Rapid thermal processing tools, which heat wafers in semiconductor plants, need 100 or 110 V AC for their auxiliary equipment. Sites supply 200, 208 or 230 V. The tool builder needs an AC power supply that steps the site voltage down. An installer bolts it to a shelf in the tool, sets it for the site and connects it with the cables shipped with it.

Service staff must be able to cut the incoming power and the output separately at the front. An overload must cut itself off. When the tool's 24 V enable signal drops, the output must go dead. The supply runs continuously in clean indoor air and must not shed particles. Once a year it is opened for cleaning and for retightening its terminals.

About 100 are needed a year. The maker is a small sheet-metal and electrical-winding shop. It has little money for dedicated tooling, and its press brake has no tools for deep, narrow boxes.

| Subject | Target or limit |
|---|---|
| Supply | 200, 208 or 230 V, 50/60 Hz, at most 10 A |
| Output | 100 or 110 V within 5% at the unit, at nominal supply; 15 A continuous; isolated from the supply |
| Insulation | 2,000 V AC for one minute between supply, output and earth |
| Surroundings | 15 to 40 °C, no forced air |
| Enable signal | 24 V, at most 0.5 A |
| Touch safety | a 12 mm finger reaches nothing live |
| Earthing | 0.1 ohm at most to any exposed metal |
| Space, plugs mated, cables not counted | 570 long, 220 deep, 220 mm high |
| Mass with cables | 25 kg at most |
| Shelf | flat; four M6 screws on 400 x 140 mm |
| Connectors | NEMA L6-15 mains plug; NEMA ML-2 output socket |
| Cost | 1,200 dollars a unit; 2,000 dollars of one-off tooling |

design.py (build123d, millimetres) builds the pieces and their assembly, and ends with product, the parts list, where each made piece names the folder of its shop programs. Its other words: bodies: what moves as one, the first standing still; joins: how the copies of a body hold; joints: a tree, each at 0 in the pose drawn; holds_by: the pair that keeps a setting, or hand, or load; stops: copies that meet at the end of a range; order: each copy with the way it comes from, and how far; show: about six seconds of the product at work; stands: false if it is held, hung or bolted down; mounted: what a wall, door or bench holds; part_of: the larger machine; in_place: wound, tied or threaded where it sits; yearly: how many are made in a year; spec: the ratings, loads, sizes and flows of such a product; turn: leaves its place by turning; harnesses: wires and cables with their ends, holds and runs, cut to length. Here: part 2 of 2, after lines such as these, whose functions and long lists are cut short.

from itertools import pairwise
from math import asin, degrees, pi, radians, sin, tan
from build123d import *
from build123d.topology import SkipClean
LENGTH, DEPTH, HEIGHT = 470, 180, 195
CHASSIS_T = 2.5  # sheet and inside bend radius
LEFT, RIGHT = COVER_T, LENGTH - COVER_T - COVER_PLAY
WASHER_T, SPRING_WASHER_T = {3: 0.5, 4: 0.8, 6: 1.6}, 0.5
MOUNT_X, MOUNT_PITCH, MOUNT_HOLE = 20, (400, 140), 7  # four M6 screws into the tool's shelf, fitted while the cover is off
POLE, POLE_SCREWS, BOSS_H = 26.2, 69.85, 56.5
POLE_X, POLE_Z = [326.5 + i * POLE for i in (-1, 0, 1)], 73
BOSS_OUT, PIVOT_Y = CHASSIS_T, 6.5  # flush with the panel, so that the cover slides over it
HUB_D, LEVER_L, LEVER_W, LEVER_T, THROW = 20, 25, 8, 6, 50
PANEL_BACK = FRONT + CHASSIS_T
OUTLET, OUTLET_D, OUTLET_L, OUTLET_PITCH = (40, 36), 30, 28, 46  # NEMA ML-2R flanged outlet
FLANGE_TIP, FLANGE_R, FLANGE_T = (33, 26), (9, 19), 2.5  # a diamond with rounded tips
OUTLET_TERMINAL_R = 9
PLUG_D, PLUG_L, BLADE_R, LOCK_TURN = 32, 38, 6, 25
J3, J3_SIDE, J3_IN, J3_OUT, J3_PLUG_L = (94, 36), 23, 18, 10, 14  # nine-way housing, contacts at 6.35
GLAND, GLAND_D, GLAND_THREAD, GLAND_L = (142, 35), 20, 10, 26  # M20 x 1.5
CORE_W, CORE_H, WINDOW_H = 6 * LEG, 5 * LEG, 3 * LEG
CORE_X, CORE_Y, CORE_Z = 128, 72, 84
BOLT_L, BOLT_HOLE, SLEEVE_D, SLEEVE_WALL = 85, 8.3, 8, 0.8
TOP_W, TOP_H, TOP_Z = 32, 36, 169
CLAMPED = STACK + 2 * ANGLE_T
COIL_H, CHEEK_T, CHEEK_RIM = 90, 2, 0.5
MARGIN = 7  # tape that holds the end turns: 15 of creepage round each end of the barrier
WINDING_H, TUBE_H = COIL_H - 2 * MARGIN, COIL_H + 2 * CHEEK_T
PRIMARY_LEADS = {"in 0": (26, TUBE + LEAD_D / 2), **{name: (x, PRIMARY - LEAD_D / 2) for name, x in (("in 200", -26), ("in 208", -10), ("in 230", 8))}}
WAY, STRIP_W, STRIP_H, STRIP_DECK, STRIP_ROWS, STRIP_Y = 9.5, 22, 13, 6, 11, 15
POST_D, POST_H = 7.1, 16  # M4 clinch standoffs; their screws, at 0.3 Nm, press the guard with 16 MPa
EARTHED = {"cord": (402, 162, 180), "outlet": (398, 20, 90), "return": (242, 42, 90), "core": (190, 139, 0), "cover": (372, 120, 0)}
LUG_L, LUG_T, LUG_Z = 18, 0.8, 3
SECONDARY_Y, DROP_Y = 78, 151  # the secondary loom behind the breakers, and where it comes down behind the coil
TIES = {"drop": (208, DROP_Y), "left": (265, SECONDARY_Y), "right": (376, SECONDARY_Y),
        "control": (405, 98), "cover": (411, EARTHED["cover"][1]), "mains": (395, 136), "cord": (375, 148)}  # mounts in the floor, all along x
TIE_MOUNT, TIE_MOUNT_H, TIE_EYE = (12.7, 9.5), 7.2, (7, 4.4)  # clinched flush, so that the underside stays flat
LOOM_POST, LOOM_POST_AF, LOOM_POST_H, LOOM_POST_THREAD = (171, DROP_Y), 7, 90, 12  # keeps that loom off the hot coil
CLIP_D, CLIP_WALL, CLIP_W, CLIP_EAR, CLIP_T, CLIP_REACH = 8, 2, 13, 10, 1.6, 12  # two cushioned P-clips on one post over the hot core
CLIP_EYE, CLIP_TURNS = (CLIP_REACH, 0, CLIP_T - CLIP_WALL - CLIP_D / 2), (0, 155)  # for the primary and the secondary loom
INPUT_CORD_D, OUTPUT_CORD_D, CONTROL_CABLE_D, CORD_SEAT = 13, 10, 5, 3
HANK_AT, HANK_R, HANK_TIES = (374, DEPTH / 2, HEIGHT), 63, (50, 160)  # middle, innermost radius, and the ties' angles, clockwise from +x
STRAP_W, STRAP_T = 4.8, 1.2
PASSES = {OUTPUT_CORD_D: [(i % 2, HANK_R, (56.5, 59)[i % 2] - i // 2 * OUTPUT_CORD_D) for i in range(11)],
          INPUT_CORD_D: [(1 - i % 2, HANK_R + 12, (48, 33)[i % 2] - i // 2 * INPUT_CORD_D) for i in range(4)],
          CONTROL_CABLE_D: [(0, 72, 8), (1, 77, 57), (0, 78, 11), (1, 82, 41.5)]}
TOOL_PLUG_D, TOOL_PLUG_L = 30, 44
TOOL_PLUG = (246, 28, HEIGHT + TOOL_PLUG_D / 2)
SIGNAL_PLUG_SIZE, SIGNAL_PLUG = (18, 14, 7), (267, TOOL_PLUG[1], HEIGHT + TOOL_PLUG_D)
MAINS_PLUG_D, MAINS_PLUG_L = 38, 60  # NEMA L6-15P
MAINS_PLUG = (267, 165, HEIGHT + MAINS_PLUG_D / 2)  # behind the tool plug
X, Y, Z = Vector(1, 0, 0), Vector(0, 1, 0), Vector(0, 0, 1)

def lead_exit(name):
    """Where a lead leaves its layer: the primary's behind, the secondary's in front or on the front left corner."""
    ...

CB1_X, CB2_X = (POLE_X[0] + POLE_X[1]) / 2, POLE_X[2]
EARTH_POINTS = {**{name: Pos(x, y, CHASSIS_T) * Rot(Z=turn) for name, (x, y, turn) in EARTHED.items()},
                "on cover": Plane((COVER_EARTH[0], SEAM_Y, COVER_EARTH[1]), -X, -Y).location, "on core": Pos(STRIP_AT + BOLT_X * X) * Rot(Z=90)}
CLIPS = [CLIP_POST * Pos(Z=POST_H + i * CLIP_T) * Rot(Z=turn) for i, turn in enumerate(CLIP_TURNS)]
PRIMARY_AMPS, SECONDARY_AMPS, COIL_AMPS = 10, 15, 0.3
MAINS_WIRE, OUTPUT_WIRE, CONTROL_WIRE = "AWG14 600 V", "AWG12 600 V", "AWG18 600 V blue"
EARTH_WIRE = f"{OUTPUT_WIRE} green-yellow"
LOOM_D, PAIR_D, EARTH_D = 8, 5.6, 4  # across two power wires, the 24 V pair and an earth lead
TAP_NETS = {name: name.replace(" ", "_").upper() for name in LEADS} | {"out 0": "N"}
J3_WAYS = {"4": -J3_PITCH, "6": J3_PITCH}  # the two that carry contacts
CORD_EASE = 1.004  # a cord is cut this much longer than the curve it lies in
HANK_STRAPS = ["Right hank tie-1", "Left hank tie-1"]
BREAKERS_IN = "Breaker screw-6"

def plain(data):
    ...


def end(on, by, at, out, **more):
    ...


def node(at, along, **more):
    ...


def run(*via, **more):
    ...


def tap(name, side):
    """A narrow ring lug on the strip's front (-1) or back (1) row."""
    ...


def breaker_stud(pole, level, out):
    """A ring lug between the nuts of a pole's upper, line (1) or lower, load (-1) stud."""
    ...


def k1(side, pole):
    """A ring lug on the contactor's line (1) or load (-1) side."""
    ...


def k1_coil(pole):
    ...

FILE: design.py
def outlet_terminal(turn, out):
    return end("Outlet-1", "ring M3.5", Vector(RIGHT - OUTLET_L, *OUTLET) + OUTLET_TERMINAL_R * Y.rotate(Axis.X, turn), out, row=-X)


def j3_half(housing, on, x, out):
    return end(on, "Mate-N-Lok 9", (x, *J3), out, drawn=housing, row=Y, pins={way: Vector(x, *J3) + aside * Y for way, aside in J3_WAYS.items()})


def lug(name):
    number, seat = list(EARTH_POINTS).index(name) + 1, Plane(EARTH_POINTS[name])
    stud = {"on cover": "Cover earth stud-1", "on core": "Earth clinch nut-1"}.get(name, f"Earth stud-{number}")
    return end(stud, "ring M4", seat.from_local_coords((LUG_L, 0, WASHER_T[4] + LUG_Z)), seat.x_dir, drawn=f"Earth lug-{number}")


def floor_tie(name, d=LOOM_D):
    return node((*TIES[name], CHASSIS_T + TIE_MOUNT_H + d / 2), X, tie=f"Tie mount-{list(TIES).index(name) + 1}")


def loom_clip(number):
    ears = Plane(CLIPS[number - 1])
    return node(ears.from_local_coords(CLIP_EYE), ears.y_dir, by=f"Loom clip-{number}")


def lead(name, after, net, wire, amps, ends, *way, dressed=False, **holds):
    """One wire between two ends; its way is the free length and the points along which it is led."""
    first, last = ends
    return {"name": name, "after": after, "ends": ends, "holds": holds, "runs": [run(first, *way, last, dressed=dressed)],
            "wires": [[net, f"{first}.1", f"{last}.1", wire, amps]]}


def coil_lead(name, colour, length, *bends):
    """Brazed on and sleeved as the coil is wound; it rises through the cheek to the nearer row of the strip, freely or bent by hand."""
    winding, side, size, amps = ("Primary-1", 1, "AWG14", PRIMARY_AMPS) if name in PRIMARY_LEADS else ("Secondary-1", -1, "AWG12", SECONDARY_AMPS)
    start = lead_exit(name).position + (CORE_X, CORE_Y, CORE_Z + WINDING_H / 2)
    ends = {"coil": end(winding, "lead", start, Z), "strip": tap(name, side)}
    points = bends or [((start.X + ends["strip"]["at"].X) / 2, CORE_Y + CLAMPED / 2 + 8, TOP_Z + STRIP_DECK)]
    return lead(f"T1 {name}", "Strip screw-2", TAP_NETS[name], f"{size} PTFE {colour}", amps, ends, length, start + (MARGIN + CHEEK_T) * Z, *points, dressed=bool(bends))


def on_hank(turn, radius, z):
    return Vector(HANK_AT) + Vector(radius, 0, z).rotate(Axis.Z, -turn)


def hank_holds(d):
    """Each pass is listed as a hold, though one tie takes all the turns"""
    return {f"turn{i}": node(on_hank(HANK_TIES[tie], radius, z), Y.rotate(Axis.Z, -HANK_TIES[tie]), tie=HANK_STRAPS[tie], after=HANK_STRAPS[tie])
            for i, (tie, radius, z) in enumerate(PASSES[d])}


def hank(d, sense=1, widest=0):
    """The way of a coiled cord from its first pass through a tie to its last: clockwise, or anticlockwise if sense is -1, and bulging to the widest radius between the ties."""
    way = ["turn0"]
    for i, ((tie, *start), (following, *finish)) in enumerate(pairwise(PASSES[d]), 1):
        arc = sense * (HANK_TIES[following] - HANK_TIES[tie]) % 360
        first, last, steps = Vector(HANK_TIES[tie], *start), Vector(HANK_TIES[tie] + sense * arc, *finish), arc // 15
        bulge = max(0, widest - (start[0] + finish[0]) / 2)
        points = [on_hank(*first + (last - first) * k / steps + bulge * sin(pi * k / steps) * Y) for k in range(steps + 1)]
        way += [round(Spline(points).length + 0.5, 1), *points[1:-1], f"turn{i}"]
    return way


def marked(name, start, way, points, marks):
    """Holds and runs of a cord's first stretch, with white marker sleeves between these pairs of distances along it."""
    curve = Spline(start, *points, tangents=(way, Vector(points[-1]) - points[-2]), tangent_scalars=(1, 1))
    holds = {f"mark{i}": node(curve @ (s / curve.length), curve % (s / curve.length)) for i, s in enumerate(marks, 1)}
    stretches = enumerate(zip(pairwise([name, *holds]), pairwise([0, *marks])))
    return holds, [run(a, round(CORD_EASE * (s1 - s0), 1), b, **{"cover": "white shrink"} if i % 2 else {}) for i, ((a, b), (s0, s1)) in stretches]


GRIP = node((RIGHT + GLAND_L - 6, *GLAND), X, by="Gland-1")
P2 = end("Outlet-1", "screw", (RIGHT + FLANGE_T + PLUG_L - CORD_SEAT, *OUTLET), (4, 0, 1), drawn="Output plug-1")
INPUT_MARKS, INPUT_STRETCH = marked("gland", GRIP["at"], X, [(531, 141, 51), (551, 134, 88), (552, 112, 136), (546, 90, 163)], (58, 82, 90, 150))
OUTPUT_MARKS, OUTPUT_STRETCH = marked("P2", P2["at"], P2["out"], [(531, 40, 50), (547, 41, 77), (554, 44, 112), (553, 49, 138)], (8, 22, 30, 60, 68, 94))
JACKET_END = node((508, J3[0], 54), Z, by="strip")  # the control cable parts into its two cores behind the plug
CONTROL_TURNS = hank_holds(CONTROL_CABLE_D)
CONTROL_DRAPE = Spline(JACKET_END["at"], (498, 100, 104), (501, 95, 140), (517, 76, 157), (526, 44, 155), (517, 19, 140), (495, 3, 127), (467, -8, 122), (442, -10, 127),
                       (421, -11, 141), (392, -20, 169), (364, -38, 186), (340, -43, 194), (321, -29, 198), (321, -6, 200), (340, 10, 200), (385, 19, 201),
                       CONTROL_TURNS["turn0"]["at"], tangents=(Z, CONTROL_TURNS["turn0"]["along"]), tangent_scalars=(1, 1))

HARNESSES = [
    # ends and taps of the windings
    coil_lead("in 0", "black", 95, (156, 116, 150), (158, 113, 173), (159, 90, 174)),
    coil_lead("in 200", "red", 107), coil_lead("in 208", "blue", 103), coil_lead("in 230", "brown", 101),
    coil_lead("out 0", "black", 63, (96, 26, 150), (95, 26, 177)), coil_lead("out 100", "brown", 68, (106, 26, 150), (104, 26, 177)),
    coil_lead("out 110", "yellow", 76, (87, 12, 141), (112, 20, 173)),
    # J3 to the coil of K1
    {"name": "Coil pair", "after": "Control socket-1",
     "ends": {"J3": j3_half("Control socket-1", "Chassis-1", RIGHT - J3_IN, -X), "K1_A1": k1_coil(-1), "K1_A2": k1_coil(1)},
     "holds": {"tie": floor_tie("control", PAIR_D), "fork": node((358, 110, 14), (-3, 2, 0))},
     "runs": [run("J3", 54, "tie", 49.5, "fork", cover="twisted"), run("fork", 32, "K1_A1"), run("fork", 45, "K1_A2")],
     "wires": [["K1_A1", "J3.4", "K1_A1.1", CONTROL_WIRE, COIL_AMPS], ["K1_A2", "J3.6", "K1_A2.1", CONTROL_WIRE, COIL_AMPS]]},
    # the secondary to CB2, with slack to reach the 100 V tap; its return goes to the outlet and is earthed from a crimped, sleeved splice, so that an earth fault trips CB2
    {"name": "Secondary loom", "after": "Earth lug-3",
     "ends": {"T1_110": tap("out 110", 1), "T1_N": tap("out 0", 1), "bond": node((234, 112, 13), -Y, by="splice"), "earth": lug("return"),
              "CB2_line": breaker_stud(2, 1, -Z), "outlet_N": outlet_terminal(210, -Z)},
     "holds": {"taps": node((149, 81, 186), (10, -1, 0)), "clip": loom_clip(2), **{name: floor_tie(name) for name in ("drop", "left", "right")},
               "post": node((LOOM_POST[0] + (LOOM_POST_AF + LOOM_D) / 2, DROP_Y, LOOM_POST_H - 8), Z, tie="Loom post-1")},
     "runs": [run("T1_110", 54, (124, 89, 183), "taps"), run("T1_N", 64, (110, 81, 187), "taps"), run("taps", 29.5, "clip"),
              run("clip", 134, (178, 122, 178), (180, 147, 155), "post", 88, (182, DROP_Y, 30), "drop", 55, (228, 145, 13), "bond", cover="ties"),
              run("bond", 54, (240, 84, 13), "left", 111.2, "right", cover="ties"), run("bond", 55, "earth"),
              run("right", 124, (394, 82, 24), (388, 84, 50), (358, 73, 72), (353, 71, 90), "CB2_line"), run("right", 93, (404, 70, 12), (420, 36, 9), "outlet_N")],
     "wires": [["OUT_110", "T1_110.1", "CB2_line.1", f"{OUTPUT_WIRE} black", SECONDARY_AMPS], ["N", "T1_N.1", "bond.1", f"{OUTPUT_WIRE} white", SECONDARY_AMPS],
               ["N", "bond.1", "outlet_N.1", f"{OUTPUT_WIRE} white", SECONDARY_AMPS], ["N>PE", "bond.1", "earth.1", EARTH_WIRE]]},
    lead("Outlet live", "Earth lug-2", "L_OUT", f"{OUTPUT_WIRE} black", SECONDARY_AMPS, {"CB2_load": breaker_stud(2, -1, X), "outlet_L": outlet_terminal(330, Y)}, 84),
    lead("Outlet earth", "Earth lug-2", "PE", EARTH_WIRE, 0, {"outlet_G": outlet_terminal(90, Z), "earth": lug("outlet")}, 115, (424, 44, 70), (398, 52, 20)),
    # K1 to the primary, with slack in the red lead to reach the 200 V tap, and the core's earth
    {"name": "Primary loom", "after": "Earth lug-7",
     "ends": {"T1_230": tap("in 230", -1), "T1_0": tap("in 0", -1), "core": lug("on core"), "K1_T1": k1(-1, -1), "K1_T2": k1(-1, 1), "earth": lug("core")},
     "holds": {"taps": node((197, 48, 184), Y), "clip": loom_clip(1), "top": node((210, 131, 150), -Z), "fork": node((210, 131, 75), -Z)},
     "runs": [run("T1_230", 92, (172, 12, 181), "taps"), run("T1_0", 62, (178, 22, 181), "taps"),
              run("taps", 45, "clip", 62, (198, 118, 176), "top", 75.2, "fork", cover="ties"), run("core", 78, (209, 120, 172), "top"),
              run("fork", 58, "K1_T1"), run("fork", 57, "K1_T2"), run("fork", 81, (220, 139, 16), "earth")],
     "wires": [["IN_0", "K1_T1.1", "T1_0.1", f"{MAINS_WIRE} black", PRIMARY_AMPS], ["IN_230", "K1_T2.1", "T1_230.1", f"{MAINS_WIRE} red", PRIMARY_AMPS],
               ["PE", "core.1", "earth.1", EARTH_WIRE]]},
    # CB1 to K1
    lead("Link L1", BREAKERS_IN, "L1_CB", f"{MAINS_WIRE} black", PRIMARY_AMPS, {"CB1_load1": breaker_stud(0, -1, Z), "K1_L1": k1(1, -1)}, 80, (320, 96, 48)),
    lead("Link L2", BREAKERS_IN, "L2_CB", f"{MAINS_WIRE} red", PRIMARY_AMPS, {"CB1_load2": breaker_stud(1, -1, Z), "K1_L2": k1(1, 1)}, 98, (336, 110, 48)),
    # the cores that stay live with CB1 off are sleeved, and the white one is marked red; the earth core's loop comes taut last if the cord slips in the gland
    {"name": "Input cord", "after": "Earth lug-1",
     "ends": {"mains": end("Mains plug-1", "screw", Vector(MAINS_PLUG) - MAINS_PLUG_L * Y, -Y, drawn="Mains plug-1"),
              "jacket": node((RIGHT - GLAND_THREAD - 12, *GLAND), -X, by="strip"), "CB1_line1": breaker_stud(0, 1, -Z), "CB1_line2": breaker_stud(1, 1, -Z), "earth": lug("cord")},
     "holds": {"gland": GRIP, "tie": floor_tie("mains"), "loop": floor_tie("cord", EARTH_D), "fork": node((340, 100, 70), (-2, -2, 1)), **INPUT_MARKS, **hank_holds(INPUT_CORD_D)},
     "runs": [run("jacket", 42, "gland"), *INPUT_STRETCH,
              run("mark4", 340, (546, 90, 163), (516, 55, 196), (457, 30, 222), (410, 14, 236), (360, 16, 243), (322, 36, 243),
                  *hank(INPUT_CORD_D), 205, (374, 15, 214), (310, 36, 215), (274, 78, 214), "mains"),
              run("jacket", 57, "tie", 94, (364, 130, 30), "fork", cover="sleeve"), run("fork", 74, (310, 78, 76), (300, 71, 90), "CB1_line1", cover="shrink"),
              run("fork", 56, (326, 71, 90), "CB1_line2", cover="red shrink"),
              run("jacket", 85, (405, 147, 32), "loop", 145, (335, 144, 9), (319, 157, 8), (335, 170, 7), "earth")],
     "cables": [{"kind": "3x2.08 SOOW rubber cable", "d": INPUT_CORD_D, "from": "mains", "to": "jacket",
                 "cores": [["L1", "X", "1", "black", PRIMARY_AMPS], ["L2", "Y", "2", "white", PRIMARY_AMPS], ["PE", "G", "3", "green-yellow", 0]]}],
     "wires": [["L1", "jacket.1", "CB1_line1.1", "AWG14 flex black", PRIMARY_AMPS], ["L2", "jacket.2", "CB1_line2.1", "AWG14 flex white", PRIMARY_AMPS],
               ["PE", "jacket.3", "earth.1", "AWG14 flex green-yellow"]]},
    # one loose turn, long enough to lift the cover off and lay it behind the chassis; the tie takes the pull
    lead("Cover earth", "Earth lug-5", "PE", f"{EARTH_WIRE} flex", 0, {"earth": lug("cover"), "cover": lug("on cover")},
         22, "tie", 295, (450, 122, 45), (450, 134, 105), (408, 150, 140), (374, 164, 105), tie=floor_tie("cover", EARTH_D)),
    {"name": "Output cord", "after": "Tool plug-1",
     "ends": {"P2": P2, "tool": end("Tool plug-1", "CPC 3", Vector(TOOL_PLUG) + TOOL_PLUG_L * X, X, drawn="Tool plug-1", amps=20)},
     "holds": OUTPUT_MARKS | hank_holds(OUTPUT_CORD_D),
     "runs": [*OUTPUT_STRETCH, run("mark6", 224, (540, 62, 162), (496, 72, 205), (450, 66, 243), *hank(OUTPUT_CORD_D), 131, (376, 26, 201), (335, 21, 201), "tool")],
     "cables": [{"kind": "3x2.08 SJOOW rubber cable", "d": OUTPUT_CORD_D, "from": "P2", "to": "tool",
                 "cores": [["L_OUT", "L", "1", "black", SECONDARY_AMPS], ["N", "N", "2", "white", SECONDARY_AMPS], ["PE", "G", "3", "green-yellow", 0]]}]},
    {"name": "Control cable", "after": "Signal plug-1",
     "ends": {"P3": j3_half("Control plug-1", "Control socket-1", RIGHT + J3_OUT + J3_PLUG_L, X), "jacket": JACKET_END,
              "tool": end("Signal plug-1", "Mate-N-Lok 2", Vector(SIGNAL_PLUG) + (SIGNAL_PLUG_SIZE[0] / 2, 0, SIGNAL_PLUG_SIZE[2] / 2), X, row=Y, drawn="Signal plug-1")},
     "holds": CONTROL_TURNS,
     "runs": [run("P3", 28, "jacket"), run("jacket", 562, *[CONTROL_DRAPE @ (i / 50) for i in range(1, 50)], "turn0", dressed=True), run(*hank(CONTROL_CABLE_D, -1, 86), 50, "tool")],
     "cables": [{"kind": "2x0.5 grey cable", "d": CONTROL_CABLE_D, "from": "jacket", "to": "tool",
                 "cores": [["K1_A1", "1", "1", "red", COIL_AMPS], ["K1_A2", "2", "2", "black", COIL_AMPS]]}],
     "wires": [["K1_A1", "P3.4", "jacket.1", "0.5 mm2 red", COIL_AMPS], ["K1_A2", "P3.6", "jacket.2", "0.5 mm2 black", COIL_AMPS]]},
]


def copies(name, last, first=1):
    return [f"{name}-{i}" for i in range(first, last + 1)]


def put(names, way, travel=30):
    return {"put": [names] if isinstance(names, str) else names, "from": list(way), "travel": travel}


def earthing(numbers, way):
    return [put([f"Earth {part}-{i}" for i in numbers], way) for part in ("washer", "lug", "lock washer", "nut")]


def made(name, material, finish):
    return {name: {"folder": name.lower().replace(" ", "_"), "material": material, "finish": finish}}


def bought(what, *names, **more):
    return {name: {"bought": what, **more} for name in names}


def thread(male, d, pitch, start, end):
    return {"male": male, "d": d, "pitch": pitch, "from": start, "to": end}


def inserts(poles):
    return [thread(False, 3, 0.5, [p.position.X, 0, p.position.Y], [p.position.X, 7, p.position.Y]) for p in GridLocations(POLE, POLE_SCREWS, poles, 2)]


CB1 = "hydraulic-magnetic circuit breaker, E-frame, 2 poles, 250 V 10 A, inrush delay"
CB2 = "hydraulic-magnetic circuit breaker, E-frame, 1 pole, 125 V 15 A"
LAYERS = ["Coil tube-1", "Primary-1", "Barrier-1", "Secondary-1", "Coil wrap-1"]
WOUND = [*copies("Primary margin", 2), "Primary-1", "Barrier-1", *copies("Secondary margin", 2), "Secondary-1", "Coil wrap-1"]
STUDS = copies("Foot stud", 4) + copies("Contactor stud", 2) + copies("Earth stud", len(EARTHED)) + copies("Tie mount", len(TIES)) + ["Post stud-1"]
TOP_CLINCH = copies("Strip clinch nut", 2) + copies("Guard post", 2) + ["Earth clinch nut-1"]
HANDLES = (("CB1", "Input", CB1_X), ("CB2", "Output", CB2_X))

product = {
    "name": "RTP system AC power supply",
    "yearly": 100,
    "pieces": {
        **made("Chassis", "aluminium 5052-H32", "brushed aluminium"),
        **made("Cover", "steel DC01", "zinc steel"),
        **made("Cover back", "steel DC01", "zinc steel"),
        **made("Instruction plate", "PC V0", "#d8d6d0 plastic"),
        **made("Core half", "electrical steel M400-50A", "black paint"),
        **made("Coil tube", "insulation winding", "#6b5a2a plastic"),
        **made("Coil cheek", "aramid paper", "black plastic"),
        **made("Primary margin", "insulation winding", "#d9cfa8 plastic"),
        **made("Primary", "copper winding", "copper"),
        **made("Barrier", "insulation winding", "#d9cfa8 plastic"),
        **made("Secondary margin", "insulation winding", "#d9cfa8 plastic"),
        **made("Secondary", "copper winding", "copper"),
        **made("Coil wrap", "insulation winding", "#26241a plastic"),
        **made("Wedge", "G10 laminate", "#9aa870 plastic"),
        **made("Foot angle", "steel DC01", "black paint"),
        **made("Top angle", "steel DC01", "black paint"),
        **made("Terminal guard", "PC V0", "clear"),
        **made("Bolt sleeve", "filament-wound GRP", "#9aa870 plastic"),
        **bought(CB1, "Input breaker", finish="black plastic", material="bakelite", grams=500, threads=inserts(2)),
        **bought(CB1, "Input handle", finish="black plastic", material="bakelite", grams=10),
        **bought(CB2, "Output breaker", finish="black plastic", material="bakelite", grams=250, threads=inserts(1)),
        **bought(CB2, "Output handle", finish="black plastic", material="bakelite", grams=5),
        **bought("right-angle insulating boot for an M6 stud terminal", "Stud boot", finish="black rubber", material="silicone", grams=3),
        **bought("contactor, 2 poles, 250 V 20 A, coil 24 V", "Contactor", finish="#b5ad98 plastic", material="PBT-GF30 V0", grams=220),
        **bought("barrier terminal strip, 8 ways, 300 V 20 A", "Terminal strip", finish="black plastic", material="bakelite", grams=50),
        **bought("flanged locking socket NEMA ML-2R, 125 V 15 A", "Outlet", finish="#ebe6d2 plastic", material="PA6 V0", grams=35),
        **bought("locking plug NEMA ML-2P with cord grip, 125 V 15 A", "Output plug", finish="black plastic", material="PA6 V0", grams=35),
        **bought("panel connector socket, 9 ways at 6.35", "Control socket", finish="white plastic", material="PA6 V0", grams=8),
        **bought("latching connector plug, 9 ways at 6.35", "Control plug", finish="white plastic", material="PA6 V0", grams=8),
        **bought("circular connector plug with recessed, touch-proof female contacts and cord clamp, 3 ways, 250 V 20 A", "Tool plug", finish="black plastic", material="PA6 V0", grams=35),
        **bought("connector plug, 2 ways at 6.35", "Signal plug", finish="white plastic", material="PA6 V0", grams=2),
        **bought("locking mains plug NEMA L6-15P, 250 V 15 A", "Mains plug", finish="black plastic", material="PA6 V0", grams=70),
        **bought("cable gland M20 x 1.5 for cords of 10 to 14", "Gland", finish="black plastic", material="PA6 V0", grams=14,
                 threads=[thread(True, GLAND_D, 1.5, [0, 0, 0], [0, 0, -GLAND_THREAD])]),
        **bought("gland lock nut M20 x 1.5", "Gland nut", finish="black plastic", material="PA6 V0", grams=3,
                 threads=[thread(False, GLAND_D, 1.5, [0, 0, 0], [0, 0, 6])]),
        **bought("projection weld stud M4x10, unplated", "Cover earth stud", finish="zinc steel", material="cold-heading steel C10C", grams=1.7,
                 threads=[thread(True, 4, 0.7, [0, 0, 1], [0, 0, 10])]),  # plated with the cover
        **bought("crimp ring terminal M4 for AWG14 to AWG12", "Earth lug", finish="tin", material="copper", grams=1.5),
        **bought("self-clinching cable tie mount for a hole of 12.7 x 9.5", "Tie mount", finish="zinc steel", material="sintered steel", grams=5),
        **bought(f"hexagon spacer M4 x {LOOM_POST_H}, female both ends", "Loom post", finish="zinc steel", material="free-cutting steel 11SMnPb30", grams=28,
                 threads=[thread(False, 4, 0.7, [0, 0, 0], [0, 0, LOOM_POST_THREAD])]),  # with thread lock
        **bought(f"stainless P-clip with silicone cushion, {CLIP_D} bore, for M4", "Loom clip", finish="stainless steel", material="stainless steel 304", grams=4),
        **bought("toothed lock washer M4", "Earth washer", finish="zinc steel", material="spring steel", grams=0.3),
        **bought(f"cable tie 200 x {STRAP_W}", "Right hank tie", "Left hank tie", finish="black plastic", material="PA6", grams=1.3, flexible=True),
        **bought("glass laminate washer M6", "Insulating washer", finish="#9aa870 plastic", material="G10 laminate", grams=0.3),
        **bought("CLINCH M4", "Cover clinch nut", "Earth clinch nut"),
        **bought("CLINCH M3", "Outlet clinch nut", "Strip clinch nut"),
        **bought(f"STANDOFF M4x{POST_H}", "Guard post", "Clip post"),
        **bought("STUD M6x16", "Foot stud"),
        **bought("STUD M4x12", "Contactor stud", "Earth stud", "Post stud"),
        **bought("ISO7045 M4x8", "Cover screw", "Guard screw", "Clip screw"),
        **bought("ISO7045 M4x6", "Core earth screw"),
        **bought("ISO7045 M3x6", "Plate screw"),
        **bought("ISO7045 M3x8", "Outlet screw"),
        **bought("ISO7045 M3x10", "Strip screw"),
        **bought("ISO10642 M3x8", "Breaker screw", finish="zinc steel"),
        **bought(f"ISO4017 M6x{BOLT_L}", "Core bolt"),
        **bought("ISO4032 M3", "Plate nut"),
        **bought("ISO4032 M4", "Earth nut"),
        **bought("ISO4032 M6", "Core nut"),  # locked by the varnish
        **bought("ISO7040 M6", "Foot nut"),
        **bought("ISO10511 M4", "Contactor nut"),
        **bought("DIN137 M3", "Strip washer", "Plate lock washer"),  # spring washers, drawn pressed flat
        **bought("DIN137 M4", "Guard washer", "Earth lock washer", "Clip washer"),
        **bought("ISO7089 M3", "Plate washer"),
        **bought("ISO7089 M3", "Outlet washer", finish="blackened steel"),
        **bought("ISO7089 M4", "Cover washer", "Contactor washer"),
        **bought("ISO7089 M6", "Core washer", "Foot washer"),
        **bought("ISO7089 M6", "Bonding washer"),  # on a bare seat: this one bolt earths the back top angle, and closes no turn round the yoke
    },
    "bodies": {"frame": ["Chassis-1"], **{f"{cb} handle": [f"{side} handle-1"] for cb, side, _ in HANDLES}},

    "joins": [
        ["Cover back-1", "Cover-1", "weld"],  # spot welds on the laps, which the plating baths rinse through the vents
        ["Cover earth stud-1", "Cover back-1", "weld"],  # projection weld
        # clinched: the sheet flows into an undercut of each part
        *[[part, "Chassis-1", "press"] for part in STUDS + copies("Cover clinch nut", 12) + copies("Outlet clinch nut", 2)],
        *[[part, "Top angle-1", "press"] for part in TOP_CLINCH],
        ["Clip post-1", "Top angle-2", "press"],
        *[[boot, f"{side} breaker-1", "press"] for boot, side in zip(copies("Stud boot", 3), ("Input", "Input", "Output"))],
        *[[part, "Coil tube-1", "glue"] for part in copies("Coil cheek", 2)],  # epoxy, cured before winding
        # the baked varnish bonds coil and core
        *[[outer, inner, "glue"] for inner, outer in zip(LAYERS, LAYERS[1:])],
        *[[part, "Coil tube-1", "glue"] for part in copies("Primary margin", 2) + copies("Wedge", 2)],
        *[[part, "Barrier-1", "glue"] for part in copies("Secondary margin", 2)],
        ["Wedge-1", "Core half-2", "glue"],
        ["Wedge-2", "Core half-1", "glue"],
        ["Core half-2", "Core half-1", "glue"],
        ["Control socket-1", "Chassis-1", "snap"],
        ["Control plug-1", "Control socket-1", "snap"],
        # as stored; in use these three are plugged into the tool and the mains
        ["Tool plug-1", "Cover-1", "rests"],
        ["Mains plug-1", "Cover-1", "rests"],
        ["Signal plug-1", "Tool plug-1", "rests"],  # its stiff cable keeps it there
    ],
    # a toggle inside each breaker holds its handle at either end, not between
    "joints": [{"name": cb, "type": "hinge", "on": "frame", "moves": f"{cb} handle", "at": [x, PANEL_BACK + PIVOT_Y, POLE_Z], "axis": [-1, 0, 0],
                "range": [0, THROW], "holds_by": [f"{side} handle-1", f"{side} breaker-1"]} for cb, side, x in HANDLES],
    "stops": [{"joint": cb, "at": end, "between": [f"{side} handle-1", f"{side} breaker-1"]} for cb, side, _ in HANDLES for end in (0, THROW)],
    "harnesses": plain(HARNESSES),
    "order": [
        {"put": ["Chassis-1"]},
        put(STUDS, -Z),
        put(copies("Cover clinch nut", 6), Y, 8), put(copies("Cover clinch nut", 8, 7), X, 8), put(copies("Cover clinch nut", 12, 9), -Y, 8),
        put(copies("Outlet clinch nut", 2), -X, 8),
        {"group": "top angle", "steps": [{"put": ["Top angle-1"]}, put(TOP_CLINCH, -Z, 50)]},
        {"group": "back angle", "steps": [{"put": ["Top angle-2"]}, put("Clip post-1", -Z, 50)]},
        {"group": "transformer", "steps": [
            {"put": ["Coil tube-1"]}, put("Coil cheek-1", -Z), put("Coil cheek-2", Z),
            *[{"put": [layer], "in_place": "wound"} for layer in WOUND],
            put("Core half-1", -Z, CORE_H), put("Core half-2", Z, CORE_H + 10),  # fed in packet by packet from alternate ends
            put(copies("Wedge", 2), Z, CORE_H), put(copies("Bolt sleeve", 4), -Y, 100),
            put("Foot angle-1", -Y, 70), put("@top angle", -Y, 70), put("Foot angle-2", Y, 70), put("@back angle", Y, 70),
            put(copies("Core washer", 4), -Y), put(copies("Core bolt", 4), -Y, 120),
            put([*copies("Insulating washer", 3), "Bonding washer-1"], Y), put(copies("Core washer", 8, 5), Y), put(copies("Core nut", 4), Y),
            # here it is varnished and baked, with the clinch threads plugged and the earth seat taped
            put("Terminal strip-1", Z), put(copies("Strip washer", 2), Z), put(copies("Strip screw", 2), Z)]},
        put("@transformer", Z, HEIGHT),
        put(copies("Foot washer", 4), Z, HEIGHT), put(copies("Foot nut", 4), Z, HEIGHT), put("Loom post-1", Z, HEIGHT),
        put("Contactor-1", Z, HEIGHT), put(copies("Contactor washer", 2), Z), put(copies("Contactor nut", 2), Z),
        put("Gland-1", X), put("Gland nut-1", -X),
        put(["Outlet-1", "Control socket-1"], X, 40), put(copies("Outlet washer", 2), X), put(copies("Outlet screw", 2), X),
        # each earth lug comes crimped to its harness; the looms go in before the breakers, while a driver reaches the outlet's terminals
        *earthing((2, 3, 4, 5), Z), put("Earth washer-7", Z), put("Earth lug-7", Z), put("Earth lock washer-7", Z), put("Core earth screw-1", Z),
        put("Loom clip-1", Z), put("Loom clip-2", Z), put("Clip washer-1", Z), put("Clip screw-1", Z),
        *[{"put": [f"{side} breaker-1", f"{side} handle-1"], "path": [list(22 * Y), list(HEIGHT * Z)]} for _, side, _ in HANDLES],
        put(copies("Breaker screw", 6), -Y),
        *earthing((1,), Z),
        put(copies("Stud boot", 3), Y),  # slipped onto their leads before the lugs are crimped
        put("Terminal guard-1", Z), put(copies("Guard washer", 2), Z), put(copies("Guard screw", 2), Z),  # after wiring
        {"group": "cage", "steps": [
            {"put": ["Cover-1"]}, put("Cover back-1", Y), put("Cover earth stud-1", Y),  # welded, then plated
            put("Instruction plate-1", Z),
            put(copies("Plate washer", 4), Z), put(copies("Plate screw", 4), Z), put(copies("Plate lock washer", 4), -Z), put(copies("Plate nut", 4), -Z),
            # this lug's lead is already on its stud, so the cage stands beside the chassis for it
            *earthing((6,), -Y)]},
        {"put": ["@cage"], "path": [list(25 * Z), list(-18 * Y), list(HEIGHT * Z)]},  # raised by 16 to 33, its back clears the lip and its window the handles
        put(copies("Cover washer", 6), -Y), put(copies("Cover washer", 8, 7), -X), put(copies("Cover washer", 12, 9), Y),
        put(copies("Cover screw", 6), -Y), put(copies("Cover screw", 8, 7), -X), put(copies("Cover screw", 12, 9), Y),
        put("Control plug-1", X),
        {**put("Output plug-1", X), "turn": {"at": [RIGHT, *OUTLET], "axis": list(X), "angle": -LOCK_TURN}},  # the outlet's contact springs keep it turned; left out
        put(["Tool plug-1", "Mains plug-1"], Z), put("Signal plug-1", Z),
        {"put": HANK_STRAPS, "in_place": "tied"},  # for shipping
    ],
    "show": [{"move": {"CB1": THROW}, "seconds": 1.5}, {"move": {"CB2": THROW}, "seconds": 1.5},
             {"move": {"CB2": 0}, "seconds": 1.5}, {"move": {"CB1": 0}, "seconds": 1.5}],
    "part_of": "rapid thermal processing tool",
    "stands": False, "mounted": ["Chassis-1"],  # bolted to a shelf of the tool
    "spec": {"volts": 230, "watts": 1650, "grams": 22000, "range_c": [15, 40],  # watts are the rated output in VA; the mass is with the cords
             "mates": [["Outlet-1", "NEMA ML-2R"], ["Mains plug-1", "NEMA L6-15P"], ["Gland-1", "M20x1.5"], ["Chassis-1", f"holes {MOUNT_PITCH[0]} x {MOUNT_PITCH[1]}"]]},
}
